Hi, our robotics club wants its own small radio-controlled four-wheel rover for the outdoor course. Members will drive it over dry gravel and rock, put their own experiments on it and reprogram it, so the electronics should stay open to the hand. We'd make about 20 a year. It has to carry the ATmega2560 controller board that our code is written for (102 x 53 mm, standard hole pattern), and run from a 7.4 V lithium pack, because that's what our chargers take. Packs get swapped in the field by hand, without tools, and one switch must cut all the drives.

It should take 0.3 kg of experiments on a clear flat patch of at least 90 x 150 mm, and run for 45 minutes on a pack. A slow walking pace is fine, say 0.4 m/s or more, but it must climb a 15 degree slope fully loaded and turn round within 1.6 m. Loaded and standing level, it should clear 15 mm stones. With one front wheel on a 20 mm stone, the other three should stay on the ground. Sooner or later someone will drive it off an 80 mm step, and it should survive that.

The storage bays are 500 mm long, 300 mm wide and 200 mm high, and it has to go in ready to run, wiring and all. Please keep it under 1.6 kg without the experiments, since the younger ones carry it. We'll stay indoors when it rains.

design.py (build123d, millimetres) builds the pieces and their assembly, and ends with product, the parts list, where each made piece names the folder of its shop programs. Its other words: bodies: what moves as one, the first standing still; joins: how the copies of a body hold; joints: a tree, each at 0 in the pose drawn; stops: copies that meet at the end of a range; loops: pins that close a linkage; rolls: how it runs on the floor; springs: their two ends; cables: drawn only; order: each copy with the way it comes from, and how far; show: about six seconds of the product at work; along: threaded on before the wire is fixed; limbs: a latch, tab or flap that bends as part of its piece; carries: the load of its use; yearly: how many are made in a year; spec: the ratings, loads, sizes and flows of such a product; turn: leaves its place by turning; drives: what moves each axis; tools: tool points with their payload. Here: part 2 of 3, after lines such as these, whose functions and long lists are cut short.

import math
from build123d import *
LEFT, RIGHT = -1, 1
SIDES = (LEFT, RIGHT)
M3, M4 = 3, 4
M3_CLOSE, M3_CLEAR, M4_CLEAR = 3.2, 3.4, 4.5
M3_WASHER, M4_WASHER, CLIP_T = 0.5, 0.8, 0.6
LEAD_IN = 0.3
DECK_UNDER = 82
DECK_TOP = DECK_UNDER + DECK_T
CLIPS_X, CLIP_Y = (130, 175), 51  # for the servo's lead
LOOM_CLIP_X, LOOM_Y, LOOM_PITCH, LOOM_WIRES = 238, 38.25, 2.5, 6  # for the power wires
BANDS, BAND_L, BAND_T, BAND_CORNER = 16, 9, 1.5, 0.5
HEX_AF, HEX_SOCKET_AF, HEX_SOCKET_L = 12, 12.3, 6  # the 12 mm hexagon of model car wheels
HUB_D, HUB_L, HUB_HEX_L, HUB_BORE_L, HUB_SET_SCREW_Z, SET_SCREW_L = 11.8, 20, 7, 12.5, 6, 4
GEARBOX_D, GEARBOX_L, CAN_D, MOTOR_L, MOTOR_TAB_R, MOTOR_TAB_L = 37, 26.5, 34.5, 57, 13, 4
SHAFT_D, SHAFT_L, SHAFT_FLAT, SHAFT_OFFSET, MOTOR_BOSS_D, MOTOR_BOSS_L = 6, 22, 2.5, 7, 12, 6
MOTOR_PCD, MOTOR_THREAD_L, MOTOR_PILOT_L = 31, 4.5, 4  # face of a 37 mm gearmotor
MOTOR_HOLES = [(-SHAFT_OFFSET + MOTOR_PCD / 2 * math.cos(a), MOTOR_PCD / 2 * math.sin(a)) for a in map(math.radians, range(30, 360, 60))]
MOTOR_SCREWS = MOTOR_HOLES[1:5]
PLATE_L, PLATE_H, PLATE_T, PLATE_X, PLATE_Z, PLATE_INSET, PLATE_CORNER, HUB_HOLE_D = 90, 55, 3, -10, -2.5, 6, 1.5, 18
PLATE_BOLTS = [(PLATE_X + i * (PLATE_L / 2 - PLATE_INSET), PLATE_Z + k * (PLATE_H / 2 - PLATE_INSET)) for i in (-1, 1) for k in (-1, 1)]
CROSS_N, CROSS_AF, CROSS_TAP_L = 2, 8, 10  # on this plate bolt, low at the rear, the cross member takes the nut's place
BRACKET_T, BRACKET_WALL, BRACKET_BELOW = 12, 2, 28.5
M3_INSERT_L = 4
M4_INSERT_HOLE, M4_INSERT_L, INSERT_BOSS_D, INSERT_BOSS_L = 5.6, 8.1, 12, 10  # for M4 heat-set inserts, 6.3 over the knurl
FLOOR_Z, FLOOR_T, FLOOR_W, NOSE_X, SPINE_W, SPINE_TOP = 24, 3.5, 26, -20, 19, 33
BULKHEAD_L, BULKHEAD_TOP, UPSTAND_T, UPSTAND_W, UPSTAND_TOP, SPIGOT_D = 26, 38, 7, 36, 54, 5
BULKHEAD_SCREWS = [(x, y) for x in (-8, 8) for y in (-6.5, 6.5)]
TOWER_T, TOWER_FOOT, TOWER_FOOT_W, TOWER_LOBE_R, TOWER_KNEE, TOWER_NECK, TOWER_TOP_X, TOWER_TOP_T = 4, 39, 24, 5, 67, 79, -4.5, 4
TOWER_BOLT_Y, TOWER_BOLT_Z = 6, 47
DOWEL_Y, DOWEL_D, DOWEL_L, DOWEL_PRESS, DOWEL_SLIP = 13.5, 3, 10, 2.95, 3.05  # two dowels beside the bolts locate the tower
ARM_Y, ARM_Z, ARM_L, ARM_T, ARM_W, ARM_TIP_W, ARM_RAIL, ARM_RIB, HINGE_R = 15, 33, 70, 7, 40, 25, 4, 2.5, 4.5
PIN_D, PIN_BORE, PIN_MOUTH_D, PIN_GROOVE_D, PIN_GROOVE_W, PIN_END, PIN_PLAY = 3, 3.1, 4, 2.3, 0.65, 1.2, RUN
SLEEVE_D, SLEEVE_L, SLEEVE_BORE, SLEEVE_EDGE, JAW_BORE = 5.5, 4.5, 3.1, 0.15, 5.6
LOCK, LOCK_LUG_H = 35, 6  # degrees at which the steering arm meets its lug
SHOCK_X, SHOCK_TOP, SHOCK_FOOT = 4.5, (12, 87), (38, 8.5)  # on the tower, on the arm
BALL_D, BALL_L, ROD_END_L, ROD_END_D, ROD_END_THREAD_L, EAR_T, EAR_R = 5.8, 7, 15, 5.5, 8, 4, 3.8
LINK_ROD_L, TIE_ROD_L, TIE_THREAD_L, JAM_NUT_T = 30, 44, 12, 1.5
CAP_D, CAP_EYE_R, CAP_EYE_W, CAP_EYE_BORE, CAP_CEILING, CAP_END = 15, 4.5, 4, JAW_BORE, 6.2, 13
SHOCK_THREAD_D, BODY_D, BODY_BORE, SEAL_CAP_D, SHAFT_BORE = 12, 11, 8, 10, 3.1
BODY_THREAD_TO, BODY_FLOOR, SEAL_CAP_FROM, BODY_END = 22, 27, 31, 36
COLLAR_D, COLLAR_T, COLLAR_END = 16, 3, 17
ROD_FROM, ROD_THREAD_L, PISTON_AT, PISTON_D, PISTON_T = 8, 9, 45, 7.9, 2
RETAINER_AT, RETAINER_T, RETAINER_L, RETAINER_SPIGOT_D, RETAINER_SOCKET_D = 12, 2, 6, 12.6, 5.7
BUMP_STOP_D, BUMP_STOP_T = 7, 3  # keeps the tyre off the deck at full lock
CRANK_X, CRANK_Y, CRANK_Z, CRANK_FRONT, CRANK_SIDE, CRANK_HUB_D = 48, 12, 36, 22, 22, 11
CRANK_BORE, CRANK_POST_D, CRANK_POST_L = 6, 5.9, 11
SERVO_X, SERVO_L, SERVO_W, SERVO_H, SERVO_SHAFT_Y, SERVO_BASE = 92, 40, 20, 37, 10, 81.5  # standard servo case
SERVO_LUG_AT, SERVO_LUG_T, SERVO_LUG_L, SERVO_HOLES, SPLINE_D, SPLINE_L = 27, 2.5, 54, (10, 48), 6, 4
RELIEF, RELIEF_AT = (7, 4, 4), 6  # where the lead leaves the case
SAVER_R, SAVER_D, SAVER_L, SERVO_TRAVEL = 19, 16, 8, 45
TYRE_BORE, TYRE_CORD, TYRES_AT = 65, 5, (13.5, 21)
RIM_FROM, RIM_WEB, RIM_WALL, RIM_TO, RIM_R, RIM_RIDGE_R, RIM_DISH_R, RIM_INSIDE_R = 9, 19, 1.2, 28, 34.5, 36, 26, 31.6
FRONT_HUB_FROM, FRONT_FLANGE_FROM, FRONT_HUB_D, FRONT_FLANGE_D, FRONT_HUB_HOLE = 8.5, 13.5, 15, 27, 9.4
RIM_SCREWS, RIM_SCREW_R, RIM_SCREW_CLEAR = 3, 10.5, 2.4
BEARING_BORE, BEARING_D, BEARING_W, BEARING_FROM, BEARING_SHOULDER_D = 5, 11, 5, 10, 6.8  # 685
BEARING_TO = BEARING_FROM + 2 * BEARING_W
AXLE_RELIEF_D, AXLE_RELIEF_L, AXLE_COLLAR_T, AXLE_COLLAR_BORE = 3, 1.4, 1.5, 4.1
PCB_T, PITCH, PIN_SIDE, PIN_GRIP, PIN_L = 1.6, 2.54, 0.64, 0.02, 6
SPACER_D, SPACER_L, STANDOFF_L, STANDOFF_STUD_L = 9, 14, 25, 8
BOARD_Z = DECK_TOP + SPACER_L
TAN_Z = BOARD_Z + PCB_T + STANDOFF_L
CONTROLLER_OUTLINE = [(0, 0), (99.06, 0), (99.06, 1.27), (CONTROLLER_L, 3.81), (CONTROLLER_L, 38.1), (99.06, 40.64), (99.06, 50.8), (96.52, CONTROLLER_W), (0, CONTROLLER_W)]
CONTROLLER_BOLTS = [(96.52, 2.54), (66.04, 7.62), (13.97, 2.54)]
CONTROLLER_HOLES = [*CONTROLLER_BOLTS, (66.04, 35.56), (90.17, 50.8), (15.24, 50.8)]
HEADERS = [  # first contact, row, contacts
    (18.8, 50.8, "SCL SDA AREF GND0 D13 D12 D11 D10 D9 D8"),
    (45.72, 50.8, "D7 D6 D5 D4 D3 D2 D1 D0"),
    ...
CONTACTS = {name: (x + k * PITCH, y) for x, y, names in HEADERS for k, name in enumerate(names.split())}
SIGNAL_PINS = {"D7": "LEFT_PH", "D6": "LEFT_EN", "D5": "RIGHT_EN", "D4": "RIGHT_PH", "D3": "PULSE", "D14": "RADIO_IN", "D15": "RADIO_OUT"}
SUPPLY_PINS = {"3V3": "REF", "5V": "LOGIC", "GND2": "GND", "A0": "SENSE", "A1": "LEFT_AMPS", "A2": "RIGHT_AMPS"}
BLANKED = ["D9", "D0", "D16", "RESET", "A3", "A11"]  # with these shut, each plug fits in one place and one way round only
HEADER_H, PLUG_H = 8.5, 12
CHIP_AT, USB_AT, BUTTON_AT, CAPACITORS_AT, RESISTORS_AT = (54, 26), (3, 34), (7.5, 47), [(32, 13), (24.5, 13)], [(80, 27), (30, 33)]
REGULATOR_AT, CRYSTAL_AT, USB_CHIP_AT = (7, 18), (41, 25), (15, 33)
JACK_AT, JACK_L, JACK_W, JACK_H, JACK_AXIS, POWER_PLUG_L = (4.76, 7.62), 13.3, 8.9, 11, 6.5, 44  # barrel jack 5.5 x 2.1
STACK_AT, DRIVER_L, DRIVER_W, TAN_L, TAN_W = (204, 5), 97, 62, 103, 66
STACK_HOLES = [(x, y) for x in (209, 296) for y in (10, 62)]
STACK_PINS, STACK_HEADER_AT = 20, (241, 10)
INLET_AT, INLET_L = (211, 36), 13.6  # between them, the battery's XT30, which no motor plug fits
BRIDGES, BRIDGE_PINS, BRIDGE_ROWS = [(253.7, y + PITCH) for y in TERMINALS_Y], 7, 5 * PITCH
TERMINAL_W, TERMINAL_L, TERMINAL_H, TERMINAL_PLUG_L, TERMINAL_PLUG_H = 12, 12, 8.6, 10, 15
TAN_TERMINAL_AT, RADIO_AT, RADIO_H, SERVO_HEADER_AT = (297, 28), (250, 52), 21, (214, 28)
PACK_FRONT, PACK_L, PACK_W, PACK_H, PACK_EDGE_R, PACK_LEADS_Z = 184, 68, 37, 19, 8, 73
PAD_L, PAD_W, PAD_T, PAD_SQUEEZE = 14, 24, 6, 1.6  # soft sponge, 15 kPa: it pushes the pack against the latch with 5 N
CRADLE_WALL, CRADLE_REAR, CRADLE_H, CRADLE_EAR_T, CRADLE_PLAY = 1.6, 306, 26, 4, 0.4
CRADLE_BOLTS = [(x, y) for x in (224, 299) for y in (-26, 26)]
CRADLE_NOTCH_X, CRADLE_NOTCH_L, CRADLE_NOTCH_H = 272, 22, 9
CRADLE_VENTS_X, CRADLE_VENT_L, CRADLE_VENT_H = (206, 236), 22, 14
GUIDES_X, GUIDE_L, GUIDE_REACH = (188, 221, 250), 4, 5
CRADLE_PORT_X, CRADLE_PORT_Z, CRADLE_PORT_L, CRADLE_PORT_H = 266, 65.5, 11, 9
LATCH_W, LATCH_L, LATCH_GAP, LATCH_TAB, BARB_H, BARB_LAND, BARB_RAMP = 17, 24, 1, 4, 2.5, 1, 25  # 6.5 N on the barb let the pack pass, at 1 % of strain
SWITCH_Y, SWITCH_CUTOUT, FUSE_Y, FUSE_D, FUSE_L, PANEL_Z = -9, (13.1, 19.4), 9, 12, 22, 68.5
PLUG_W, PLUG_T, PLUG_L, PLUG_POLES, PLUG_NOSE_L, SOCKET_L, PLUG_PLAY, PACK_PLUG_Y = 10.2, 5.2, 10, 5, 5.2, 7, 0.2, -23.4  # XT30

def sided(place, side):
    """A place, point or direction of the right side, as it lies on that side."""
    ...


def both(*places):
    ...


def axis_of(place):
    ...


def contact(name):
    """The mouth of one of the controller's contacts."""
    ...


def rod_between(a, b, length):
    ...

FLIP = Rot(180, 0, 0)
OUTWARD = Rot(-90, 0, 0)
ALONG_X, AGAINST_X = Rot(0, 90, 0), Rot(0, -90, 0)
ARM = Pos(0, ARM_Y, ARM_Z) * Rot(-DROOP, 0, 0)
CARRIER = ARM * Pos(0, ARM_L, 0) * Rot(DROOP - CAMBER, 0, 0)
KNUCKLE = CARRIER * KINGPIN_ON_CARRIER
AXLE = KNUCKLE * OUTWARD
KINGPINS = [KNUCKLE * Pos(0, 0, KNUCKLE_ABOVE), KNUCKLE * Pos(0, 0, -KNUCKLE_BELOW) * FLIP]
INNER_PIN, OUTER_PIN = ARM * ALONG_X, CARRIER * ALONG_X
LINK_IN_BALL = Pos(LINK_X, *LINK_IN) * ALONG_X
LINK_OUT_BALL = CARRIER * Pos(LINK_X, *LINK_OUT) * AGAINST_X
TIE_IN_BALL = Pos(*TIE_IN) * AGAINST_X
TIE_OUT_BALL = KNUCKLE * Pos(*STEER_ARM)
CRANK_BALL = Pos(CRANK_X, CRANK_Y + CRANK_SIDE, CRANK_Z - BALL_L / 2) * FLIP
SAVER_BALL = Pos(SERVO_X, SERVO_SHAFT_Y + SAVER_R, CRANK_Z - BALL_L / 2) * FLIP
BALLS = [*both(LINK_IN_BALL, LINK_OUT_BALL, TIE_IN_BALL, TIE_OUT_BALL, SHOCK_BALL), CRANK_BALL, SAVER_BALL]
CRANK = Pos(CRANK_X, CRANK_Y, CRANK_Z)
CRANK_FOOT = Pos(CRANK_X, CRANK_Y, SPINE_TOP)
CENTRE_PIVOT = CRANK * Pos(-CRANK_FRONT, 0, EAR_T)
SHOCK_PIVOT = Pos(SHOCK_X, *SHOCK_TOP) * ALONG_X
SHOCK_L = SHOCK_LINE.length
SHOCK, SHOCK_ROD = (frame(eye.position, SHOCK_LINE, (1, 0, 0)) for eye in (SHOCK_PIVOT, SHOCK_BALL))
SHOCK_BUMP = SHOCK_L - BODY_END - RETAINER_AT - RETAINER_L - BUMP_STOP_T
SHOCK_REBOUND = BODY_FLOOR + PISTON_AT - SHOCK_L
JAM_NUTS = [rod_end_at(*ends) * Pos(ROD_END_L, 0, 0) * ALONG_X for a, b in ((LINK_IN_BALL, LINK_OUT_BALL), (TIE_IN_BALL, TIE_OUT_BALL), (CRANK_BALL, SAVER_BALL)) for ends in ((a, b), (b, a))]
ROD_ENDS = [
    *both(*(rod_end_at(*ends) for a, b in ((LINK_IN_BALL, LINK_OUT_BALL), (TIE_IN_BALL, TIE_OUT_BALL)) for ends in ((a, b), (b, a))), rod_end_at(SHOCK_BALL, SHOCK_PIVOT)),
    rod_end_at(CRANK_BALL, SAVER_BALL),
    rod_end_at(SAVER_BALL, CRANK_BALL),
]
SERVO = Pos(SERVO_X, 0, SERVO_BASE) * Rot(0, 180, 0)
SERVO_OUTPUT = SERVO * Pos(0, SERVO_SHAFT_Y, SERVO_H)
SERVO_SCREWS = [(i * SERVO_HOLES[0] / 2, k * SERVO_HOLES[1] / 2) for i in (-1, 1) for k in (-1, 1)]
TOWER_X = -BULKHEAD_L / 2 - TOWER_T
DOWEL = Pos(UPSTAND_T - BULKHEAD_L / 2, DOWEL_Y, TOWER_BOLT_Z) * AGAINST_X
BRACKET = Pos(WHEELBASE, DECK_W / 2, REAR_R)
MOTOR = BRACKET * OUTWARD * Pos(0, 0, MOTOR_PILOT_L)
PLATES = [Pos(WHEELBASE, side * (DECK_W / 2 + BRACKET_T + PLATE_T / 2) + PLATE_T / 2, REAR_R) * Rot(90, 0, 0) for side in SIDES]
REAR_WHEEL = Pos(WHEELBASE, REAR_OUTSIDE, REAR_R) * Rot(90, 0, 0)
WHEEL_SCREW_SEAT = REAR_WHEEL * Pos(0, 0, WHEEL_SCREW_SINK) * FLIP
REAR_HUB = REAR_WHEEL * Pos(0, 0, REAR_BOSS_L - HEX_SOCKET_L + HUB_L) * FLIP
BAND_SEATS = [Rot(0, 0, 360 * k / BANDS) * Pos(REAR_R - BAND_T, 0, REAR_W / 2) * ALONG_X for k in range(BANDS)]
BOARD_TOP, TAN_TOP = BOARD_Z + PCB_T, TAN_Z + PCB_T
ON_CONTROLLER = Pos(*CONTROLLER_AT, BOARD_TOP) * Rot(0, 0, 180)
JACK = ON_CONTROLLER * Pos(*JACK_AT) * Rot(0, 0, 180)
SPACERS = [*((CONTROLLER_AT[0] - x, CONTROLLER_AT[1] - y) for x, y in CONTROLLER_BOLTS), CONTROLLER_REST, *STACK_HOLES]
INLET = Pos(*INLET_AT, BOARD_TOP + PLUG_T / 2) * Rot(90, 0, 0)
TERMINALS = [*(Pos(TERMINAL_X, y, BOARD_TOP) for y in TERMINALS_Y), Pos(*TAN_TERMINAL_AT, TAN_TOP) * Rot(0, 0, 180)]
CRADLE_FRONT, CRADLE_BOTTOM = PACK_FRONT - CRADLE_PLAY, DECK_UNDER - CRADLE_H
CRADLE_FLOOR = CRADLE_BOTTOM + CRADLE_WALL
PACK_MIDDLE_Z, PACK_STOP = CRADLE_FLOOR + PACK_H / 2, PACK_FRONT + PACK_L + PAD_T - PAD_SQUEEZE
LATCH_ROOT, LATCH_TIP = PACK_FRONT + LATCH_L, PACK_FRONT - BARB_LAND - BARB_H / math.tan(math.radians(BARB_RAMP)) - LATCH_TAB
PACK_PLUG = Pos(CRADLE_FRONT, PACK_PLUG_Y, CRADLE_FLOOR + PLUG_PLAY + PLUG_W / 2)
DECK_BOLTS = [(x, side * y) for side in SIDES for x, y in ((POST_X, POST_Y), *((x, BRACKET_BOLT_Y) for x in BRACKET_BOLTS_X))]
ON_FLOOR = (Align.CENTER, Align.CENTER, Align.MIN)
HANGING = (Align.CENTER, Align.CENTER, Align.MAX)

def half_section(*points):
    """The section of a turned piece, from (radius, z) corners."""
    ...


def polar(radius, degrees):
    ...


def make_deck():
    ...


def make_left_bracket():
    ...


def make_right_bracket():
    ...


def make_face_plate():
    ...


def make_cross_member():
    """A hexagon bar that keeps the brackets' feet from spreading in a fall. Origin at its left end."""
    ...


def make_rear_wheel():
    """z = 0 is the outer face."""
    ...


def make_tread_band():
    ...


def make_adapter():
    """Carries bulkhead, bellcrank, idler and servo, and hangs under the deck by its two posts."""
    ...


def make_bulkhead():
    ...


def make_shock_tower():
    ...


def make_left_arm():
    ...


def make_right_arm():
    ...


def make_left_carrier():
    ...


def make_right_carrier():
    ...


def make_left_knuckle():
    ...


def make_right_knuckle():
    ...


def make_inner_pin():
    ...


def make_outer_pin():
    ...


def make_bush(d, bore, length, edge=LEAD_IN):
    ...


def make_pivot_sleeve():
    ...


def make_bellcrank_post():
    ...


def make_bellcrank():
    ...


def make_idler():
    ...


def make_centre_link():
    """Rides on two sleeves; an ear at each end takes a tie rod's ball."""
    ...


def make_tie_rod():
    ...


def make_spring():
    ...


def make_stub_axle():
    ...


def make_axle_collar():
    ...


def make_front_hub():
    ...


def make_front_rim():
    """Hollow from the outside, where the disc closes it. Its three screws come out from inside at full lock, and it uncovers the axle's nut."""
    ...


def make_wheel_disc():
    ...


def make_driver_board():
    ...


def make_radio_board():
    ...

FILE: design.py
def make_battery_cradle():
    """The deck is its lid. The pack slides in from the front, beside its plug, until the latch in the floor springs up; switch and fuse sit in the rear wall."""
    inside, length = PACK_W + 2 * CRADLE_PLAY, CRADLE_REAR - CRADLE_FRONT
    shoulder = CRADLE_FLOOR + PACK_H - PACK_EDGE_R + (PACK_EDGE_R + CRADLE_PLAY) * math.tan(math.radians(45 / 2))
    from_front = (Align.MIN, Align.CENTER, Align.MIN)
    with BuildPart() as cradle:
        with Locations((CRADLE_FRONT, 0, CRADLE_BOTTOM)):
            Box(length, inside + 2 * CRADLE_WALL, CRADLE_H, align=from_front)
            fillet(cradle.edges().filter_by(Axis.Z).group_by(Axis.X)[-1], 2)
        with Locations(PACK_PLUG):
            Box(PLUG_L - 1, PLUG_T + 2 * (PLUG_PLAY + CRADLE_WALL), PLUG_W + 2 * (PLUG_PLAY + CRADLE_WALL), align=(Align.MIN, Align.CENTER, Align.CENTER))
            Box(2 * PLUG_L, PLUG_T + 2 * PLUG_PLAY, PLUG_W + 2 * PLUG_PLAY, mode=Mode.SUBTRACT)
        for x, y in CRADLE_BOLTS:
            with Locations((x, y / 2, DECK_UNDER)):
                Box(9, abs(y) + 9, CRADLE_EAR_T, align=HANGING)
        with Locations((CRADLE_FRONT, 0, CRADLE_FLOOR)):
            Box(length - CRADLE_WALL, inside, CRADLE_H, align=from_front, mode=Mode.SUBTRACT)
        with Locations((PACK_STOP, 0, CRADLE_FLOOR)):  # carries the pad
            Box(CRADLE_WALL, inside, (PACK_H + PAD_L) / 2 + 1, align=from_front)
        for x in GUIDES_X:  # lie over the pack's round edges, and keep it down
            with BuildSketch(Plane.YZ.offset(x)):
                for side in SIDES:
                    wall, tip = side * inside / 2, side * (inside / 2 - GUIDE_REACH)
                    Polygon(*[(wall, shoulder), (wall, shoulder + GUIDE_REACH + 1), (tip, shoulder + GUIDE_REACH + 1), (tip, shoulder + GUIDE_REACH)][::side], align=None)
            extrude(amount=GUIDE_L / 2, both=True)
        with BuildSketch(Plane.XY.offset(CRADLE_BOTTOM)):  # room for the latch, for a thumb to slide the pack, and a way to the tabs of switch and fuse
            with Locations((CRADLE_FRONT, 0)):
                RectangleRounded(2 * (LATCH_ROOT - CRADLE_FRONT), LATCH_W + 2 * LATCH_GAP, 0.4)
            with Locations((LATCH_ROOT + 7, 0)):
                RectangleRounded(PACK_STOP - LATCH_ROOT - 10, LATCH_W + 2 * LATCH_GAP, 4, align=(Align.MIN, Align.CENTER))
            with Locations(((PACK_STOP + CRADLE_REAR) / 2, 0)):
                RectangleRounded(CRADLE_REAR - PACK_STOP - 9, inside - 6, 4)
        extrude(amount=CRADLE_WALL, mode=Mode.SUBTRACT)
        with BuildSketch(Plane.XZ):  # the latch, with a tab to press it down by
            crest = CRADLE_FLOOR + BARB_H
            Polygon((LATCH_TIP, CRADLE_BOTTOM), (LATCH_ROOT, CRADLE_BOTTOM), (LATCH_ROOT, CRADLE_FLOOR), (PACK_FRONT, CRADLE_FLOOR), (PACK_FRONT, crest), (PACK_FRONT - BARB_LAND, crest), (LATCH_TIP + LATCH_TAB, CRADLE_FLOOR), (LATCH_TIP, CRADLE_FLOOR), align=None)
        extrude(amount=LATCH_W / 2, both=True)
        with BuildSketch(Plane.XZ):
            with Locations(*((x, DECK_UNDER - CRADLE_H / 2) for x in CRADLE_VENTS_X)):
                SlotOverall(CRADLE_VENT_L, CRADLE_VENT_H)
        extrude(amount=inside, both=True, mode=Mode.SUBTRACT)
        with BuildSketch(Plane.XZ):  # for the plug's wires
            with Locations((CRADLE_PORT_X, CRADLE_PORT_Z)):
                SlotOverall(CRADLE_PORT_L, CRADLE_PORT_H)
        extrude(amount=inside, mode=Mode.SUBTRACT)
        with Locations((CRADLE_NOTCH_X, 0, DECK_UNDER)):  # for the driver's wires
            Box(CRADLE_NOTCH_L, 2 * inside, CRADLE_NOTCH_H, align=HANGING, mode=Mode.SUBTRACT)
        with Locations(*((x, y, DECK_UNDER) for x, y in CRADLE_BOLTS)):
            Hole(M3_CLEAR / 2)
        with BuildSketch(Plane.YZ.offset(CRADLE_REAR)):
            with Locations((SWITCH_Y, PANEL_Z)):
                Rectangle(*SWITCH_CUTOUT)
            with Locations((FUSE_Y, PANEL_Z)):
                Circle(FUSE_D / 2 + 0.2)
        extrude(amount=-CRADLE_WALL, mode=Mode.SUBTRACT)
    return cradle.part


def make_battery_pad():
    """Foam behind the pack, which only presses it and never slides over it."""
    return make_block(PAD_L, PAD_W, PAD_T, 2)


# ---------------------------------------------------------------- bought units


def make_gearmotor():
    """Origin on the output shaft, at the gearbox's face."""
    with BuildPart() as motor:
        with Locations((-SHAFT_OFFSET, 0, 0)):
            Cylinder(GEARBOX_D / 2, GEARBOX_L, align=HANGING)
            Cylinder(CAN_D / 2, MOTOR_L, align=HANGING)
            chamfer(motor.edges().filter_by(GeomType.CIRCLE).group_by(Axis.Z)[0], 1)
            Cylinder(5, MOTOR_L + 3, align=HANGING)
            with Locations((-MOTOR_TAB_R, 0, -MOTOR_L), (MOTOR_TAB_R, 0, -MOTOR_L)):
                Box(0.8, 3, MOTOR_TAB_L, align=HANGING)
        Cylinder(MOTOR_BOSS_D / 2, MOTOR_BOSS_L, align=ON_FLOOR)
        Hole(SHAFT_D / 2 + 0.02, MOTOR_BOSS_L)
        with Locations(*MOTOR_HOLES):
            Hole(M3 / 2, MOTOR_THREAD_L)
    return motor.part


def make_motor_shaft():
    with BuildPart() as shaft:
        revolve(half_section((0, -5), (SHAFT_D / 2 - 0.015, -5), (SHAFT_D / 2 - 0.015, SHAFT_L - 0.5), (SHAFT_D / 2 - 0.5, SHAFT_L), (0, SHAFT_L)))
        with Locations((SHAFT_FLAT, 0, MOTOR_BOSS_L + 1)):
            Box(SHAFT_D, SHAFT_D, SHAFT_L, align=(Align.MIN, Align.CENTER, Align.MIN), mode=Mode.SUBTRACT)
    return shaft.part


def make_rear_hub():
    """z = 0 is the end toward the motor."""
    with BuildPart() as hub:
        with BuildSketch(Plane.XY.offset(HUB_L)):
            RegularPolygon(HEX_AF / 2, 6, major_radius=False)
        extrude(amount=-HUB_HEX_L)
        chamfer(hub.edges().group_by(Axis.Z)[-1], 0.5)
        Cylinder(HUB_D / 2, HUB_L - HUB_HEX_L, align=ON_FLOOR)
        with Locations(FLIP):
            CounterSinkHole(SHAFT_D / 2, SHAFT_D / 2 + LEAD_IN, HUB_BORE_L, 90)
        Hole(M4 / 2)
        with Locations(Pos(0, 0, HUB_SET_SCREW_Z) * ALONG_X):
            Cylinder(M4 / 2, HUB_D, align=ON_FLOOR, mode=Mode.SUBTRACT)
    return hub.part


def make_shock_cap():
    """Origin in its eye."""
    r, thread = CAP_D / 2, SHOCK_THREAD_D / 2
    with BuildPart() as cap:
        with BuildSketch(Plane.XZ):
            with BuildLine():
                CenterArc((0, 0), CAP_EYE_R, 0, 90)
                Polyline((CAP_EYE_R, 0), (CAP_EYE_R, -CAP_EYE_R), (r - 1, -CAP_EYE_R), (r, -CAP_EYE_R - 1), (r, -CAP_END), (thread, -CAP_END), (thread, -CAP_CEILING), (0, -CAP_CEILING), (0, CAP_EYE_R))
            make_face()
        revolve()
        with Locations(*((s * (CAP_EYE_W / 2 + CAP_EYE_R), 0, 0) for s in SIDES)):
            Box(2 * CAP_EYE_R, CAP_D, 2 * CAP_EYE_R, mode=Mode.SUBTRACT)
        with Locations(Plane.YZ):
            Hole(CAP_EYE_BORE / 2)
    return cap.part


def make_shock_body():
    """Origin in the cap's eye. The screwed cap at its lower end, with the seals in it, is drawn as one with it"""
    r, thread, end = BODY_D / 2, SHOCK_THREAD_D / 2, SEAL_CAP_D / 2
    outside = [(thread, CAP_CEILING), (thread, BODY_THREAD_TO), (r, BODY_THREAD_TO + 0.5), (r, SEAL_CAP_FROM), (end, SEAL_CAP_FROM), (end, BODY_END - 0.5), (end - 0.5, BODY_END)]
    inside = [(SHAFT_BORE / 2, BODY_END), (SHAFT_BORE / 2, BODY_FLOOR), (BODY_BORE / 2, BODY_FLOOR), (BODY_BORE / 2, CAP_CEILING)]
    with BuildPart() as body:
        revolve(half_section(*((x, -down) for x, down in outside + inside)))
    return body.part


def make_shock_shaft():
    """Origin in the lower eye."""
    with BuildPart() as shaft:
        with Locations((0, 0, ROD_FROM)):
            Cylinder(M3 / 2, PISTON_AT + PISTON_T - ROD_FROM, align=ON_FLOOR)
        chamfer(shaft.edges().sort_by(Axis.Z)[0], LEAD_IN)
    return shaft.part


def make_spring_retainer():
    r, spigot, socket, seat = COLLAR_D / 2, RETAINER_SPIGOT_D / 2, RETAINER_SOCKET_D / 2, ROD_END_L - RETAINER_AT
    with BuildPart() as retainer:
        revolve(half_section((socket, 0), (r, 0), (r, RETAINER_T), (spigot, RETAINER_T), (spigot, RETAINER_L - 1), (spigot - 1, RETAINER_L), (M3_CLOSE / 2, RETAINER_L), (M3_CLOSE / 2, seat), (socket, seat)))
    return retainer.part


def make_servo():
    with BuildPart() as servo:
        with BuildSketch():
            RectangleRounded(SERVO_W, SERVO_L, 1.5)
        extrude(amount=SERVO_H - 3)
        with BuildSketch(Plane.XY.offset(SERVO_H - 3)):
            with Locations((0, SERVO_SHAFT_Y - 8)):
                SlotOverall(32, 16, rotation=90)
        extrude(amount=3)
        with BuildSketch(Plane.XY.offset(SERVO_LUG_AT)):
            RectangleRounded(SERVO_W - 2, SERVO_LUG_L, 1.5)
            with Locations(*SERVO_SCREWS):
                Circle(M3_CLEAR / 2, mode=Mode.SUBTRACT)  # the bores of its eyelets
        extrude(amount=SERVO_LUG_T)
        with Locations((0, SERVO_L / 2, RELIEF_AT)):
            Box(*RELIEF, align=(Align.CENTER, Align.MIN, Align.CENTER))
        with Locations((0, SERVO_SHAFT_Y, SERVO_H)):
            Hole(SPLINE_D / 2 + 0.03, 6)
    return servo.part


def make_servo_output():
    with BuildPart() as output:
        revolve(half_section((0, -5.5), (SPLINE_D / 2, -5.5), (SPLINE_D / 2, SPLINE_L), (M3 / 2, SPLINE_L), (M3 / 2, -2), (0, -2)))
    return output.part


def make_servo_saver():
    """In the frame of the servo's output; the spring clip round its hub gives way under a knock."""
    arm_from = SERVO_BASE - SERVO_H - CRANK_Z - EAR_T
    with BuildPart() as saver:
        with Locations((0, 0, 0.5)):
            Cylinder(SAVER_D / 2, SAVER_L, align=ON_FLOOR)
        chamfer(saver.edges().filter_by(GeomType.CIRCLE), 0.6)
        with BuildSketch(Plane.XY.offset(arm_from)):
            SlotCenterPoint((0, SAVER_R / 2), (0, SAVER_R), 2 * EAR_R)
        extrude(amount=EAR_T)
        Hole(SPLINE_D / 2 - 0.01, SPLINE_L)
        with Locations((0, 0), (0, SAVER_R)):
            Hole(M3_CLOSE / 2)
    return saver.part


def make_rod_end():
    """Origin in the ball, shank along x."""
    neck = ROD_END_L - ROD_END_THREAD_L
    with BuildPart() as end:
        Cylinder(4.3, 2.4)
        with BuildSketch():
            Polygon((3.5, 0), (3.5, 1.5), (neck - 0.5, ROD_END_D / 2 - 0.2), (neck, ROD_END_D / 2), (ROD_END_L, ROD_END_D / 2), (ROD_END_L, M3 / 2), (neck - 0.5, M3 / 2), (neck - 0.5, 0), align=None)
        revolve(axis=Axis.X)
        Sphere(BALL_D / 2 + 0.03, mode=Mode.SUBTRACT)
    return end.part


def make_rod_end_ball():
    """Its flange, at -z, stands on the ear."""
    end = BALL_L / 2
    with BuildPart() as ball:
        Sphere(BALL_D / 2)
        revolve(half_section((0, -end), (3.2, -end), (3.2, 0.5 - end), (2.1, 1.3 - end), (2.1, end), (0, end)))
        Hole(M3 / 2 + 0.03)
    return ball.part


def make_block(length, width, height, corner=0.3):
    with BuildPart() as block:
        with BuildSketch():
            RectangleRounded(length, width, corner)
        extrude(amount=height)
    return block.part


def make_controller():
    """Its top face lies on z = 0. It is bought without the 2 x 18 header across its end."""
    with BuildPart() as controller:
        with BuildSketch():
            Polygon(*CONTROLLER_OUTLINE, align=None)
            with Locations(*CONTROLLER_HOLES):
                Circle(M3_CLOSE / 2, mode=Mode.SUBTRACT)
        extrude(amount=-PCB_T)
        with Locations(*RESISTORS_AT):
            with GridLocations(7, 7, 2, 3):
                Box(3.2, 1.6, 1, align=ON_FLOOR)
        for at, size in ((REGULATOR_AT, (6.5, 3.5, 1.6)), (CRYSTAL_AT, (4.5, 11, 3.5)), (USB_CHIP_AT, (4, 10, 1.6))):
            with Locations(at):
                Box(*size, align=ON_FLOOR)
    return controller.part


def make_socket_strip(pins, rows, height):
    with BuildPart() as strip:
        Box(pins * PITCH, rows * PITCH, height, align=ON_FLOOR)
        with Locations((0, 0, height)):
            with GridLocations(PITCH, PITCH, pins, rows):
                Box(PIN_SIDE - PIN_GRIP, PIN_SIDE - PIN_GRIP, PIN_L + 0.3, align=HANGING, mode=Mode.SUBTRACT)
    return strip.part


def make_pin_strip(pins, rows, height):
    """The pins hang below z = 0."""
    with BuildPart() as strip:
        Box(pins * PITCH, rows * PITCH, height, align=ON_FLOOR)
        with GridLocations(PITCH, PITCH, pins, rows):
            Box(PIN_SIDE, PIN_SIDE, PIN_L, align=HANGING)
    return strip.part


def make_jumper_plug(contacts):
    """One housing from the first to the last of these contacts, with a pin for each. Origin on the first."""
    pins = [CONTACTS[name][0] - CONTACTS[next(iter(contacts))][0] for name in contacts]
    with BuildPart() as plug:
        with Locations((pins[-1] / 2, 0)):
            Box(pins[-1] + PITCH, PITCH, PLUG_H, align=ON_FLOOR)
        with Locations(*((x, 0) for x in pins)):
            Box(PIN_SIDE, PIN_SIDE, PIN_L, align=HANGING)
    return plug.part


def make_blanking_pin():
    with BuildPart() as pin:
        Box(PIN_SIDE, PIN_SIDE, PIN_L, align=HANGING)
    return pin.part


def make_controller_capacitor():
    with BuildPart() as capacitor:
        Cylinder(3.15, 5.5, align=ON_FLOOR)
        chamfer(capacitor.edges().sort_by(Axis.Z)[-1], 0.4)
    return capacitor.part


def make_reset_button():
    with BuildPart() as button:
        Box(6, 6, 3, align=ON_FLOOR)
        Cylinder(1.7, 4.5, align=ON_FLOOR)
    return button.part


def make_jack():
    with BuildPart() as jack:
        Box(JACK_L, JACK_W, JACK_H, align=ON_FLOOR)
        with Locations(Pos(JACK_L / 2, 0, JACK_AXIS) * ALONG_X):
            Hole(2.75, 10)
    return jack.part


def make_power_plug():
    """Origin at the jack's mouth."""
    with BuildPart() as plug:
        revolve(half_section((0, -9.5), (2.76, -9.5), (2.76, 3), (4.6, 3), (5, 4), (5, 26), (4, 29), (3, POWER_PLUG_L), (0, POWER_PLUG_L)))
        with Locations(*((0, 0, z) for z in range(31, POWER_PLUG_L, 3))):
            Torus(4.2, 0.9, mode=Mode.SUBTRACT)
    return plug.part


def make_terminal_socket():
    """Origin under the middle of its mouth, which faces -x."""
    with BuildPart() as socket:
        Box(TERMINAL_L, TERMINAL_W, TERMINAL_H, align=(Align.MIN, Align.CENTER, Align.MIN))
        with Locations((0, 0, TERMINAL_H / 2)):
            Box(16, TERMINAL_W - 2, TERMINAL_H - 2, mode=Mode.SUBTRACT)
    return socket.part


def make_terminal_plug():
    with BuildPart() as plug:
        with Locations((0, 0, 0.5)):
            Box(TERMINAL_PLUG_L, TERMINAL_W - 1.6, TERMINAL_PLUG_H - 0.5, align=(Align.MAX, Align.CENTER, Align.MIN))
        chamfer(plug.edges().filter_by(Axis.Y).group_by(Axis.Z)[-1], 1.5)
        with Locations((0, 0, TERMINAL_H / 2)):
            Box(7.8, TERMINAL_W - 1.98, TERMINAL_H - 1.98, align=(Align.MIN, Align.CENTER, Align.CENTER))
        for y in (-PITCH, PITCH):
            with Locations((-TERMINAL_PLUG_L / 2, y, TERMINAL_PLUG_H)):
                Hole(1.8, 2)
            with Locations((-TERMINAL_PLUG_L, y, TERMINAL_H / 2)):
                Box(3, 3.2, 3.6, mode=Mode.SUBTRACT)
    return plug.part


def make_bridge_module():
    """It stands on its two rows of pins."""
    with BuildPart() as module:
        with GridLocations(BRIDGE_ROWS, 0, 2, 1):
            Box(PITCH, BRIDGE_PINS * PITCH, PITCH, align=ON_FLOOR)
        with Locations((0, 0, PITCH)):
            Box(BRIDGE_ROWS + PITCH, BRIDGE_PINS * PITCH, PCB_T, align=ON_FLOOR)
            Box(4.4, 5, PCB_T + 1, align=ON_FLOOR)
    return module.part


def make_radio():
    with BuildPart() as radio:
        Box(PITCH, 5 * PITCH, PITCH, align=ON_FLOOR)
        Box(1.2, 14.4, RADIO_H, align=ON_FLOOR)
        with Locations((1.4, 0, 11)):
            Box(1.8, 10, 11)
    return radio.part


def make_standoff():
    with BuildPart() as standoff:
        with BuildSketch():
            RegularPolygon(2.75, 6, major_radius=False)
        extrude(amount=STANDOFF_L)
        Cylinder(M3 / 2, STANDOFF_STUD_L, align=HANGING)
        with Locations((0, 0, STANDOFF_L)):
            Hole(M3 / 2, 9)
    return standoff.part


def make_cable_clip(base_w, way_w, way_h):
    """Self-adhesive; it hangs below z = 0."""
    with BuildPart() as clip:
        Box(12, base_w, 1, align=HANGING)
        Box(5, way_w + 2.6, way_h + 2.3, align=HANGING)
        with Locations((0, 0, -1)):
            Box(6, way_w, way_h, align=HANGING, mode=Mode.SUBTRACT)
    return clip.part


def make_threaded_rod(length):
    with BuildPart() as rod:
        Cylinder(M3 / 2, length, align=HANGING)
    return rod.part


def make_battery():
    with BuildPart() as pack:
        with BuildSketch(Plane.YZ):
            RectangleRounded(PACK_W, PACK_H, PACK_EDGE_R, align=(Align.CENTER, Align.MIN))
        extrude(amount=PACK_L)
        fillet(pack.edges().group_by(Axis.X)[-1], 1.5)
    return pack.part


def make_battery_plug(length):
    """Origin in its mouth, which faces -x."""
    with BuildPart() as plug:
        Box(length, PLUG_T, PLUG_W, align=(Align.MIN, Align.CENTER, Align.CENTER))
        Box(2 * PLUG_NOSE_L + 0.4, PLUG_T - 1.2, PLUG_W - 1.2, mode=Mode.SUBTRACT)
    return plug.part


def make_battery_socket():
    with BuildPart() as socket:
        Box(SOCKET_L, PLUG_T, PLUG_W, align=(Align.MAX, Align.CENTER, Align.CENTER))
        Box(PLUG_NOSE_L, PLUG_T - 1.2 + PIN_GRIP, PLUG_W - 1.2 + PIN_GRIP, align=(Align.MIN, Align.CENTER, Align.CENTER))
    return socket.part


def make_switch():
    with BuildPart() as switch:
        Box(19, 12.7, 11, align=HANGING)
        Box(21, 15, 2, align=ON_FLOOR)
        with BuildSketch(Plane.XZ):
            Polygon((-8.3, 2), (8.3, 2), (8.3, 5), (0, 3.4), (-8.3, 3), align=None)
        extrude(amount=5, both=True)
        with Locations((-3.5, 0, -11), (3.5, 0, -11)):
            Box(0.8, 4.8, 6.1, align=HANGING)
    return switch.part


def make_fuse_holder():
    with BuildPart() as holder:
        revolve(half_section((0, -FUSE_L), (4.5, -FUSE_L), (4.5, -8), (FUSE_D / 2, -8), (FUSE_D / 2, 0), (7.5, 0), (7.5, 2), (5.5, 2), (5.5, 6), (0, 6)))
    return holder.part


def make_fuse_nut():
    with BuildPart() as nut:
        with BuildSketch():
            RegularPolygon(7, 6, major_radius=False)
            Circle(FUSE_D / 2, mode=Mode.SUBTRACT)
        extrude(amount=3)
    return nut.part


# ---------------------------------------------------------------- standard parts


def make_screw(d, length, head_d, head_h, recess):
    """A pan or button head, with a "cross" or "hex" recess."""
    with BuildPart() as screw:
        Cylinder(head_d / 2, head_h, align=ON_FLOOR)
        fillet(screw.edges().sort_by(Axis.Z)[-1], head_h * (0.58 if recess == "cross" else 0.85))
        Cylinder(d / 2, length, align=HANGING)
        chamfer(screw.edges().sort_by(Axis.Z)[0], 0.12 * d)
        with BuildSketch(Plane.XY.offset(head_h)):
            if recess == "cross":
                Rectangle(d, d / 4)
                Rectangle(d / 4, d)
            else:
                RegularPolygon(d / 3, 6, major_radius=False)
        extrude(amount=-0.6 * head_h, mode=Mode.SUBTRACT)
    return screw.part


def make_pan_screw(d, length):
    return make_screw(d, length, *{M3: (5.6, 2.4), M4: (8, 3.1), 2.9: (5.5, 2.4), 2.2: (4.2, 1.8)}[d], "cross")


def make_button_screw(d, length):
    return make_screw(d, length, *{M3: (5.7, 1.65), M4: (7.6, 2.2)}[d], "hex")


def make_countersunk_screw(length):
    with BuildPart() as screw:
        revolve(half_section((0, 0), (3.36, 0), (M3 / 2, -1.86), (M3 / 2, -length), (0, -length)))
        with BuildSketch():
            RegularPolygon(1, 6, major_radius=False)
        extrude(amount=-1.3, mode=Mode.SUBTRACT)
    return screw.part


def make_set_screw():
    with BuildPart() as screw:
        Cylinder(M4 / 2, SET_SCREW_L, align=HANGING)
        chamfer(screw.edges().sort_by(Axis.Z)[0], 0.5)
        with BuildSketch():
            RegularPolygon(1, 6, major_radius=False)
        extrude(amount=-2, mode=Mode.SUBTRACT)
    return screw.part


def make_nut(d, across, height, locking_height=0):
    with BuildPart() as nut:
        with BuildSketch():
            RegularPolygon(across / 2, 6, major_radius=False)
        extrude(amount=height)
        if locking_height:
            with Locations((0, 0, height)):
                Cone(0.47 * across, 0.4 * across, locking_height - height, align=ON_FLOOR)
        Hole(d / 2)
    return nut.part


def make_e_clip():
    with BuildPart() as clip:
        with BuildSketch():
            Circle(3)
            Circle(PIN_GROOVE_D / 2, mode=Mode.SUBTRACT)
            Rectangle(3, 1.9, align=(Align.MIN, Align.CENTER), mode=Mode.SUBTRACT)
        extrude(amount=CLIP_T)
    return clip.part


def make_insert(d, hole, length):
    """Drawn at the size of its hole; the knurl that melts into the wall is left off"""
    with BuildPart() as insert:
        Cylinder(hole / 2, length, align=HANGING)
        Hole(d / 2)
    return insert.part


def make_dowel():
    with BuildPart() as dowel:
        Cylinder(DOWEL_D / 2, DOWEL_L, align=ON_FLOOR)
        chamfer(dowel.edges().filter_by(GeomType.CIRCLE), LEAD_IN)
    return dowel.part


def make_o_ring(bore, cord):
    with BuildPart() as ring:
        Torus((bore + cord) / 2, cord / 2)
    return ring.part


def up(z):
    return Pos(0, 0, z)


if __name__ == "__main__":
    pivot_screw, locknut, m4_locknut = make_button_screw(M3, 16), make_nut(M3, 5.5, 2.4, 4), make_nut(M4, 7, 3.2, 5)
    m3_washer, m4_washer = make_bush(7, 3.2, M3_WASHER, 0), make_bush(9, 4.3, M4_WASHER, 0)
    pan_8, pan_10, pan_20, tapping_13 = make_pan_screw(M3, 8), make_pan_screw(M3, 10), make_pan_screw(M3, 20), make_pan_screw(2.9, 13)
    band, rod_end, ball, clip, sleeve = make_tread_band(), make_rod_end(), make_rod_end_ball(), make_e_clip(), make_pivot_sleeve()
    deck_bolts = [Pos(x, y, 0) for x, y in DECK_BOLTS]
    clips = [pin * turn * up(span / 2 + PIN_PLAY + 0.025) for pin, span in ((INNER_PIN, ARM_W), (OUTER_PIN, ARM_TIP_W)) for turn in (Pos(), FLIP)]
    shock_sleeve = SHOCK_PIVOT * up(-SLEEVE_L / 2)

    assembly = Compound(children=[
        up(DECK_UNDER) * make_deck(),  # Deck-1

        sided(BRACKET, LEFT) * make_left_bracket(),  # Left bracket-1
        BRACKET * make_right_bracket(),  # Right bracket-1
        *[at * up(DECK_UNDER) * make_insert(M4, M4_INSERT_HOLE, M4_INSERT_L) for at in deck_bolts],  # Deck insert
        *[at * up(DECK_TOP) * m4_washer for at in deck_bolts],  # Deck washer
        *[at * up(DECK_TOP + M4_WASHER) * make_pan_screw(M4, 12) for at in deck_bolts],  # Deck screw
        *[at * make_face_plate() for at in PLATES],  # Face plate
        *[at * pan_20 for at in both(*(BRACKET * Pos(x, BRACKET_T + PLATE_T, z) * OUTWARD for x, z in PLATE_BOLTS))],  # Plate screw
        *[at * locknut for at in both(*(BRACKET * Pos(x, 0, z) * OUTWARD * FLIP for x, z in PLATE_BOLTS[:CROSS_N] + PLATE_BOLTS[CROSS_N + 1:]))],  # Plate nut
        sided(BRACKET, LEFT) * Pos(PLATE_BOLTS[CROSS_N][0], 0, PLATE_BOLTS[CROSS_N][1]) * OUTWARD * make_cross_member(),  # Cross member-1
        *[at * make_gearmotor() for at in both(MOTOR)],  # Gearmotor
        *[at * make_motor_shaft() for at in both(MOTOR)],  # Motor shaft
        *[at * make_button_screw(M3, 14) for at in both(*(BRACKET * Pos(x, BRACKET_T + PLATE_T, z) * OUTWARD for x, z in MOTOR_SCREWS))],  # Motor screw
        *[at * make_rear_hub() for at in both(REAR_HUB)],  # Rear hub
        *[at * make_set_screw() for at in both(REAR_HUB * Pos(SHAFT_FLAT + SET_SCREW_L, 0, HUB_SET_SCREW_Z) * ALONG_X)],  # Set screw
        *[at * make_rear_wheel() for at in both(REAR_WHEEL)],  # Rear wheel
        *[at * seat * band for at in both(REAR_WHEEL) for seat in BAND_SEATS],  # Tread band
        *[at * m4_washer for at in both(WHEEL_SCREW_SEAT)],  # Wheel washer
        *[at * make_button_screw(M4, 12) for at in both(WHEEL_SCREW_SEAT * up(M4_WASHER))],  # Wheel screw

        Pos() * make_adapter(),  # Adapter-1
        Pos() * make_bulkhead(),  # Bulkhead-1
        *[Pos(x, y, FLOOR_Z + FLOOR_T) * FLIP * make_insert(M3, M3 + 1, M3_INSERT_L) for x, y in BULKHEAD_SCREWS],  # Bulkhead insert
        *[Pos(x, y, FLOOR_Z) * FLIP * make_countersunk_screw(8) for x, y in BULKHEAD_SCREWS],  # Bulkhead screw
        *[at * make_dowel() for at in both(DOWEL)],  # Tower dowel
        Pos() * make_shock_tower(),  # Shock tower-1
        *[at * pivot_screw for at in both(Pos(TOWER_X, TOWER_BOLT_Y, TOWER_BOLT_Z) * AGAINST_X)],  # Tower screw
        *[at * locknut for at in both(Pos(TOWER_X + TOWER_T + UPSTAND_T, TOWER_BOLT_Y, TOWER_BOLT_Z) * ALONG_X)],  # Tower nut

        sided(ARM, LEFT) * make_left_arm(),  # Left arm-1
        ARM * make_right_arm(),  # Right arm-1
        sided(CARRIER, LEFT) * make_left_carrier(),  # Left carrier-1
        CARRIER * make_right_carrier(),  # Right carrier-1
        sided(KNUCKLE, LEFT) * make_left_knuckle(),  # Left knuckle-1
        KNUCKLE * make_right_knuckle(),  # Right knuckle-1
        *[at * make_inner_pin() for at in both(INNER_PIN)],  # Inner pin
        *[at * make_outer_pin() for at in both(OUTER_PIN)],  # Outer pin
        *[at * clip for at in both(*clips)],  # E-clip
        *[at * sleeve for at in (*both(*KINGPINS, shock_sleeve), *both(CENTRE_PIVOT))],  # Pivot sleeve
        *[at * up(SLEEVE_L) * tapping_13 for at in both(*KINGPINS)],  # Kingpin screw

        *[at * rod_end for at in ROD_ENDS],  # Rod end
        *[at * ball for at in BALLS],  # Rod end ball
        *[at * up(BALL_L / 2) * pivot_screw for at in BALLS],  # Pivot screw
        *[at * up(-BALL_L / 2 - EAR_T) * FLIP * locknut for at in BALLS],  # Pivot nut

        *[at * make_threaded_rod(LINK_ROD_L) for at in (*both(rod_between(LINK_IN_BALL, LINK_OUT_BALL, LINK_ROD_L)), rod_between(CRANK_BALL, SAVER_BALL, LINK_ROD_L))],  # Link rod
        *[at * make_tie_rod() for at in both(rod_between(TIE_IN_BALL, TIE_OUT_BALL, TIE_ROD_L))],  # Tie rod
        *[at * make_nut(M3, 5.5, JAM_NUT_T) for at in (*both(*JAM_NUTS[:4]), *JAM_NUTS[4:])],  # Jam nut

        *[at * make_shock_cap() for at in both(SHOCK)],  # Shock cap
        *[at * make_shock_body() for at in both(SHOCK)],  # Shock body
        *[at * make_bush(COLLAR_D, SHOCK_THREAD_D, COLLAR_T) for at in both(SHOCK * up(-COLLAR_END))],  # Shock collar
        *[at * make_shock_shaft() for at in both(SHOCK_ROD)],  # Shock shaft
        *[at * make_bush(PISTON_D, M3, PISTON_T, 0) for at in both(SHOCK_ROD * up(PISTON_AT))],  # Piston
        *[at * make_bush(BUMP_STOP_D, M3, BUMP_STOP_T) for at in both(SHOCK_ROD * up(RETAINER_AT + RETAINER_L))],  # Bump stop
        *[at * make_spring_retainer() for at in both(SHOCK_ROD * up(RETAINER_AT))],  # Spring retainer
        *[at * make_spring() for at in both(SHOCK_ROD * up(RETAINER_AT + RETAINER_T))],  # Spring
        *[at * m3_washer for at in both(shock_sleeve * up(SLEEVE_L))],  # Shock washer
        *[at * make_button_screw(M3, 22) for at in both(Pos(TOWER_TOP_X - TOWER_TOP_T, *SHOCK_TOP) * AGAINST_X)],  # Shock screw
        *[at * locknut for at in both(shock_sleeve * up(SLEEVE_L + M3_WASHER))],  # Shock nut

        CRANK * make_bellcrank(),  # Bellcrank-1
        sided(CRANK, LEFT) * make_idler(),  # Idler-1
        *[at * make_bellcrank_post() for at in both(CRANK_FOOT)],  # Bellcrank post
        *[at * make_countersunk_screw(25) for at in both(CRANK_FOOT * up(FLOOR_Z - SPINE_TOP) * FLIP)],  # Bellcrank screw
        *[at * m3_washer for at in both(CRANK_FOOT * up(CRANK_POST_L))],  # Bellcrank washer
        *[at * locknut for at in both(CRANK_FOOT * up(CRANK_POST_L + M3_WASHER))],  # Bellcrank nut
        Pos() * make_centre_link(),  # Centre link-1
        *[at * make_button_screw(M3, 14) for at in both(CENTRE_PIVOT * up(-EAR_T) * FLIP)],  # Centre link screw
        *[at * m3_washer for at in both(CENTRE_PIVOT * up(SLEEVE_L))],  # Centre link washer
        *[at * locknut for at in both(CENTRE_PIVOT * up(SLEEVE_L + M3_WASHER))],  # Centre link nut
        SERVO * make_servo(),  # Servo-1
        SERVO_OUTPUT * make_servo_output(),  # Servo output-1
        SERVO_OUTPUT * make_servo_saver(),  # Servo saver-1
        SERVO_OUTPUT * up(SAVER_L + 0.5) * pan_10,  # Saver screw-1
        *[SERVO * Pos(x, y, SERVO_LUG_AT + SERVO_LUG_T) * tapping_13 for x, y in SERVO_SCREWS],  # Servo screw

        *[at * make_stub_axle() for at in both(AXLE)],  # Stub axle
        *[at * make_bush(6.9, BEARING_BORE, BEARING_W, 0) for at in both(AXLE * up(BEARING_FROM), AXLE * up(BEARING_FROM + BEARING_W))],  # Bearing inner ring
        *[at * make_bush(BEARING_D, 7.3, BEARING_W) for at in both(AXLE * up(BEARING_FROM), AXLE * up(BEARING_FROM + BEARING_W))],  # Bearing outer ring
        *[at * make_axle_collar() for at in both(AXLE * up(BEARING_TO))],  # Axle collar
        *[at * m4_locknut for at in both(AXLE * up(BEARING_TO + AXLE_COLLAR_T))],  # Axle nut
        *[at * make_front_hub() for at in both(AXLE)],  # Front hub
        *[at * make_front_rim() for at in both(AXLE)],  # Front rim
        *[at * make_pan_screw(2.2, 13) for at in both(*(AXLE * Pos(*polar(RIM_SCREW_R, 360 * k / RIM_SCREWS), FRONT_FLANGE_FROM) * FLIP for k in range(RIM_SCREWS)))],  # Rim screw
        *[at * make_o_ring(TYRE_BORE, TYRE_CORD) for at in both(*(AXLE * up(z) for z in TYRES_AT))],  # Tyre
        *[at * make_wheel_disc() for at in both(AXLE * up(RIM_TO))],  # Wheel disc

        *[Pos(x, y, DECK_TOP) * make_bush(SPACER_D, M3, SPACER_L, 0.5) for x, y in SPACERS],  # Spacer
        *[Pos(x, y, DECK_UNDER) * FLIP * pan_10 for x, y in SPACERS],  # Spacer screw
        ON_CONTROLLER * make_controller(),  # Controller-1
        ON_CONTROLLER * Pos(HEADERS[0][0] + 4.5 * PITCH, HEADERS[0][1]) * make_socket_strip(10, 1, HEADER_H),  # Controller long header-1
        *[ON_CONTROLLER * Pos(x + 3.5 * PITCH, y) * make_socket_strip(8, 1, HEADER_H) for x, y, _ in HEADERS[1:]],  # Controller header
        ON_CONTROLLER * Pos(*CHIP_AT) * make_block(14, 14, 1.2),  # Controller chip-1
        JACK * make_jack(),  # Controller jack-1
        ON_CONTROLLER * Pos(*USB_AT) * make_block(6, 8, 3),  # Controller USB socket-1
        ON_CONTROLLER * Pos(*BUTTON_AT) * make_reset_button(),  # Controller button-1
        *[ON_CONTROLLER * Pos(*at) * make_controller_capacitor() for at in CAPACITORS_AT],  # Controller capacitor
        *[ON_CONTROLLER * Pos(*at) * make_screw(M3, 8, 5, 2, "cross") for at in CONTROLLER_BOLTS],  # Controller screw
        *[contact(name) * make_blanking_pin() for name in BLANKED],  # Blanking pin
        contact("D7") * make_jumper_plug(SIGNAL_PINS),  # Signal plug-1
        contact("3V3") * make_jumper_plug(SUPPLY_PINS),  # Supply plug-1
        JACK * Pos(JACK_L / 2, 0, JACK_AXIS) * ALONG_X * make_power_plug(),  # Power plug-1
        Pos(*STACK_AT, BOARD_Z) * make_driver_board(),  # Driver board-1
        *[Pos(x, y, BOARD_TOP) * make_bridge_module() for x, y in BRIDGES],  # Bridge module
        *[Pos(x, y, BOARD_TOP) * make_standoff() for x, y in STACK_HOLES],  # Standoff
        Pos(*STACK_HEADER_AT, BOARD_TOP) * make_socket_strip(STACK_PINS, 2, STANDOFF_L - PITCH),  # Stack socket-1
        Pos(*STACK_HEADER_AT, TAN_Z - PITCH) * make_pin_strip(STACK_PINS, 2, PITCH),  # Stack header-1
        Pos(*STACK_AT, TAN_Z) * make_radio_board(),  # Radio board-1
        *[Pos(x, y, TAN_TOP) * pan_8 for x, y in STACK_HOLES],  # Stack screw
        *[at * make_terminal_socket() for at in TERMINALS],  # Terminal socket
        *[at * make_terminal_plug() for at in TERMINALS],  # Terminal plug
        INLET * make_battery_plug(INLET_L),  # Inlet plug-1
        INLET * make_battery_socket(),  # Inlet socket-1
        Pos(*RADIO_AT, TAN_TOP) * make_radio(),  # Radio-1
        Pos(*SERVO_HEADER_AT, TAN_TOP + PITCH) * Rot(180, 0, 90) * make_pin_strip(3, 1, PITCH),  # Servo header-1
        Pos(*SERVO_HEADER_AT, TAN_TOP + PITCH + PLUG_H) * Rot(180, 0, 90) * make_socket_strip(3, 1, PLUG_H),  # Servo plug-1
        *[Pos(x, CLIP_Y, DECK_UNDER) * make_cable_clip(14, 6.4, 3.2) for x in CLIPS_X],  # Cable clip
        Pos(LOOM_CLIP_X, LOOM_Y, DECK_UNDER) * make_cable_clip(20, LOOM_WIRES * LOOM_PITCH, 5),  # Loom clip-1

        Pos() * make_battery_cradle(),  # Battery cradle-1
        *[Pos(x, y, DECK_TOP) * make_button_screw(M3, 12) for x, y in CRADLE_BOLTS],  # Cradle screw
        *[Pos(x, y, DECK_UNDER - CRADLE_EAR_T) * FLIP * locknut for x, y in CRADLE_BOLTS],  # Cradle nut
        Pos(PACK_FRONT, 0, CRADLE_FLOOR) * make_battery(),  # Battery-1
        PACK_PLUG * make_battery_plug(PLUG_L),  # Battery plug-1
        PACK_PLUG * make_battery_socket(),  # Battery socket-1
        Pos(PACK_STOP, 0, PACK_MIDDLE_Z) * AGAINST_X * make_battery_pad(),  # Battery pad-1
        Pos(CRADLE_REAR, SWITCH_Y, PANEL_Z) * ALONG_X * make_switch(),  # Main switch-1
        Pos(CRADLE_REAR, FUSE_Y, PANEL_Z) * ALONG_X * make_fuse_holder(),  # Fuse holder-1
        Pos(CRADLE_REAR - CRADLE_WALL, FUSE_Y, PANEL_Z) * AGAINST_X * make_fuse_nut(),  # Fuse nut-1
    ])


# ---------------------------------------------------------------- the product


def made(name, material, finish, **more):
    return {name: {"folder": name.lower().replace(" ", "_"), "material": material, "finish": finish, **more}}


def thread(male, d, pitch, start, end):
    return {"male": male, "d": d, "pitch": pitch, "from": list(start), "to": list(end)}


def along_z(male, d, pitch, start, end, at=(0, 0)):
    return thread(male, d, pitch, (*at, start), (*at, end))


def copies(name, count, side=None):
    """All copies of a piece; or those of one side, if there are count on each."""
    first = count if side == RIGHT else 0
    return [f"{name}-{first + k + 1}" for k in range(count)]


def one(name, side):
    return copies(name, 1, side)[0]


def hand(name, side):
    return f"{'left' if side == LEFT else 'right'} {name}"


def own(name, side):
    """The copy of a piece that is made left and right."""
    return f"{hand(name, side).capitalize()}-1"


LINK_IN_N, LINK_OUT_N, TIE_IN_N, TIE_OUT_N, SHOCK_N = range(5)
CRANK_N, SAVER_N = 10, 11
BALL_TILT = {"tilt": [-18, 18], "lean": [-18, 18]}


def ball_n(k, side):
    return k + (5 if side == RIGHT else 0)


def rod_end(n):
    return f"Rod end-{n + 1}"


def jam_nut(n):
    """The nut behind rod end n; the shocks' ends have none."""
    return f"Jam nut-{n - n // (SHOCK_N + 1) + 1}"


def ball_set(n):
    return [f"{name}-{n + 1}" for name in ("Rod end ball", "Pivot screw", "Pivot nut")]


def arm_angle(stroke):
    """How far the arm rises when the shock shortens by stroke."""
    top, foot = math.dist(SHOCK_TOP, (ARM_Y, ARM_Z)), math.hypot(*SHOCK_FOOT)
    between = [math.degrees(math.acos((top**2 + foot**2 - length**2) / (2 * top * foot))) for length in (SHOCK_L, SHOCK_L - stroke)]
    return between[0] - between[1]


def joint(name, kind, on, moves, place, side=RIGHT, **more):
    return {"name": name, "type": kind, "on": on, "moves": moves, "at": list(sided(place.position, side)), "axis": list(sided(axis_of(place), side)), **more}


def centre_pivot(side):
    """What carries one end of the centre link: screw, sleeve, washer and nut."""
    return [one("Centre link screw", side), copies("Pivot sleeve", 8)[-1 if side == RIGHT else -2], one("Centre link washer", side), one("Centre link nut", side)]


def side_bodies(side):
    def on(k):
        return ball_set(ball_n(k, side))

    def ends(*ks):
        return [name(ball_n(k, side)) for k in ks for name in (rod_end, jam_nut)]

    def each(*names):
        return [one(name, side) for name in names]

    bodies = {
        "arm": [own("arm", side), *on(SHOCK_N), one("Outer pin", side), *copies("E-clip", 4, side)[2:]],
        "carrier": [own("carrier", side), *on(LINK_OUT_N)],
        "knuckle": [own("knuckle", side), *on(TIE_OUT_N), *each("Stub axle", "Axle collar", "Axle nut"), *copies("Pivot sleeve", 3, side)[:2], *copies("Kingpin screw", 2, side), *copies("Bearing inner ring", 2, side)],
        "front wheel": [*each("Front hub", "Front rim", "Wheel disc"), *copies("Tyre", 2, side), *copies("Rim screw", RIM_SCREWS, side), *copies("Bearing outer ring", 2, side)],
        "upper link": [one("Link rod", side), *ends(LINK_IN_N, LINK_OUT_N)],
        "tie rod": [one("Tie rod", side), *ends(TIE_IN_N, TIE_OUT_N)],
        "shock": each("Shock body", "Shock cap", "Shock collar", "Spring"),
        "shock shaft": [*each("Shock shaft", "Piston", "Bump stop", "Spring retainer"), rod_end(ball_n(SHOCK_N, side))],
        "rear wheel": [*each("Rear wheel", "Rear hub", "Motor shaft", "Set screw", "Wheel washer", "Wheel screw"), *copies("Tread band", BANDS, side)],
    }
    return {hand(name, side): members for name, members in bodies.items()}


def side_joints(side):
    def link(name, kind, on, moves, place, **more):
        return joint(hand(name, side), kind, on if on in ("chassis", "centre link") else hand(on, side), hand(moves, side), place, side, **more)

    def mirrored(low, high):
        return sorted((side * low, side * high))

    # The shock's stroke and the lock lugs end the travel; the other ranges are what the linkage then does.
    return [
        link("rear wheel", "hinge", "chassis", "rear wheel", MOTOR),
        link("arm", "hinge", "chassis", "arm", ARM * Rot(0, side * 90, 0), range=[arm_angle(-SHOCK_REBOUND), arm_angle(SHOCK_BUMP)]),
        link("carrier", "hinge", "arm", "carrier", OUTER_PIN, range=mirrored(-11, 11)),
        link("kingpin", "hinge", "carrier", "knuckle", KNUCKLE, range=[-LOCK, LOCK]),
        link("front wheel", "hinge", "knuckle", "front wheel", AXLE * up(BEARING_FROM + BEARING_W)),
        link("upper link", "ball", "chassis", "upper link", LINK_IN_BALL, range={**BALL_TILT, "turn": mirrored(-18, 22)}),
        link("shock", "hinge", "chassis", "shock", SHOCK_PIVOT, range=mirrored(-5, 5)),
        link("shock stroke", "slide", "shock", "shock shaft", SHOCK_ROD * up(PISTON_AT), range=[-SHOCK_REBOUND, SHOCK_BUMP]),
        link("tie rod", "ball", "centre link", "tie rod", TIE_IN_BALL, range={**BALL_TILT, "turn": mirrored(-20, 17)}),
    ]


def loop(a, b, ball):
    return {"between": [a, b], "type": "ball", "at": list(ball.position), "axis": list(axis_of(ball))}


def put(names, way=None, travel=25):
    names = [names] if isinstance(names, str) else names
    return {"put": names, "from": list(way), "travel": travel} if way is not None else {"put": names}


def group(name, *steps):
    return {"group": name, "steps": list(steps)}


UP, DOWN, FORE, AFT = (0, 0, 1), (0, 0, -1), (-1, 0, 0), (1, 0, 0)


def bolt_ball(n):
    _, screw, nut = ball_set(n)
    return [put(screw, axis_of(BALLS[n]), 18), put(nut, -axis_of(BALLS[n]), 6)]


def link_group(name, rod, a, b):
    along = (BALLS[b].position - BALLS[a].position).normalized()
    ends = [step for n, way in ((a, -along), (b, along)) for step in (put(jam_nut(n), way, 12), put([rod_end(n), ball_set(n)[0]], way, 12))]
    return group(name, put(rod), *ends)


def shock_group(side):
    rise, n = sided(axis_of(SHOCK), side), ball_n(SHOCK_N, side)
    return group(
        hand("shock", side),
        put([one(name, side) for name in SHOCK_PARTS]),
        put(one("Spring", side), -rise, 50),
        put(one("Spring retainer", side), -rise),
        put([rod_end(n), ball_set(n)[0]], -rise),
    )
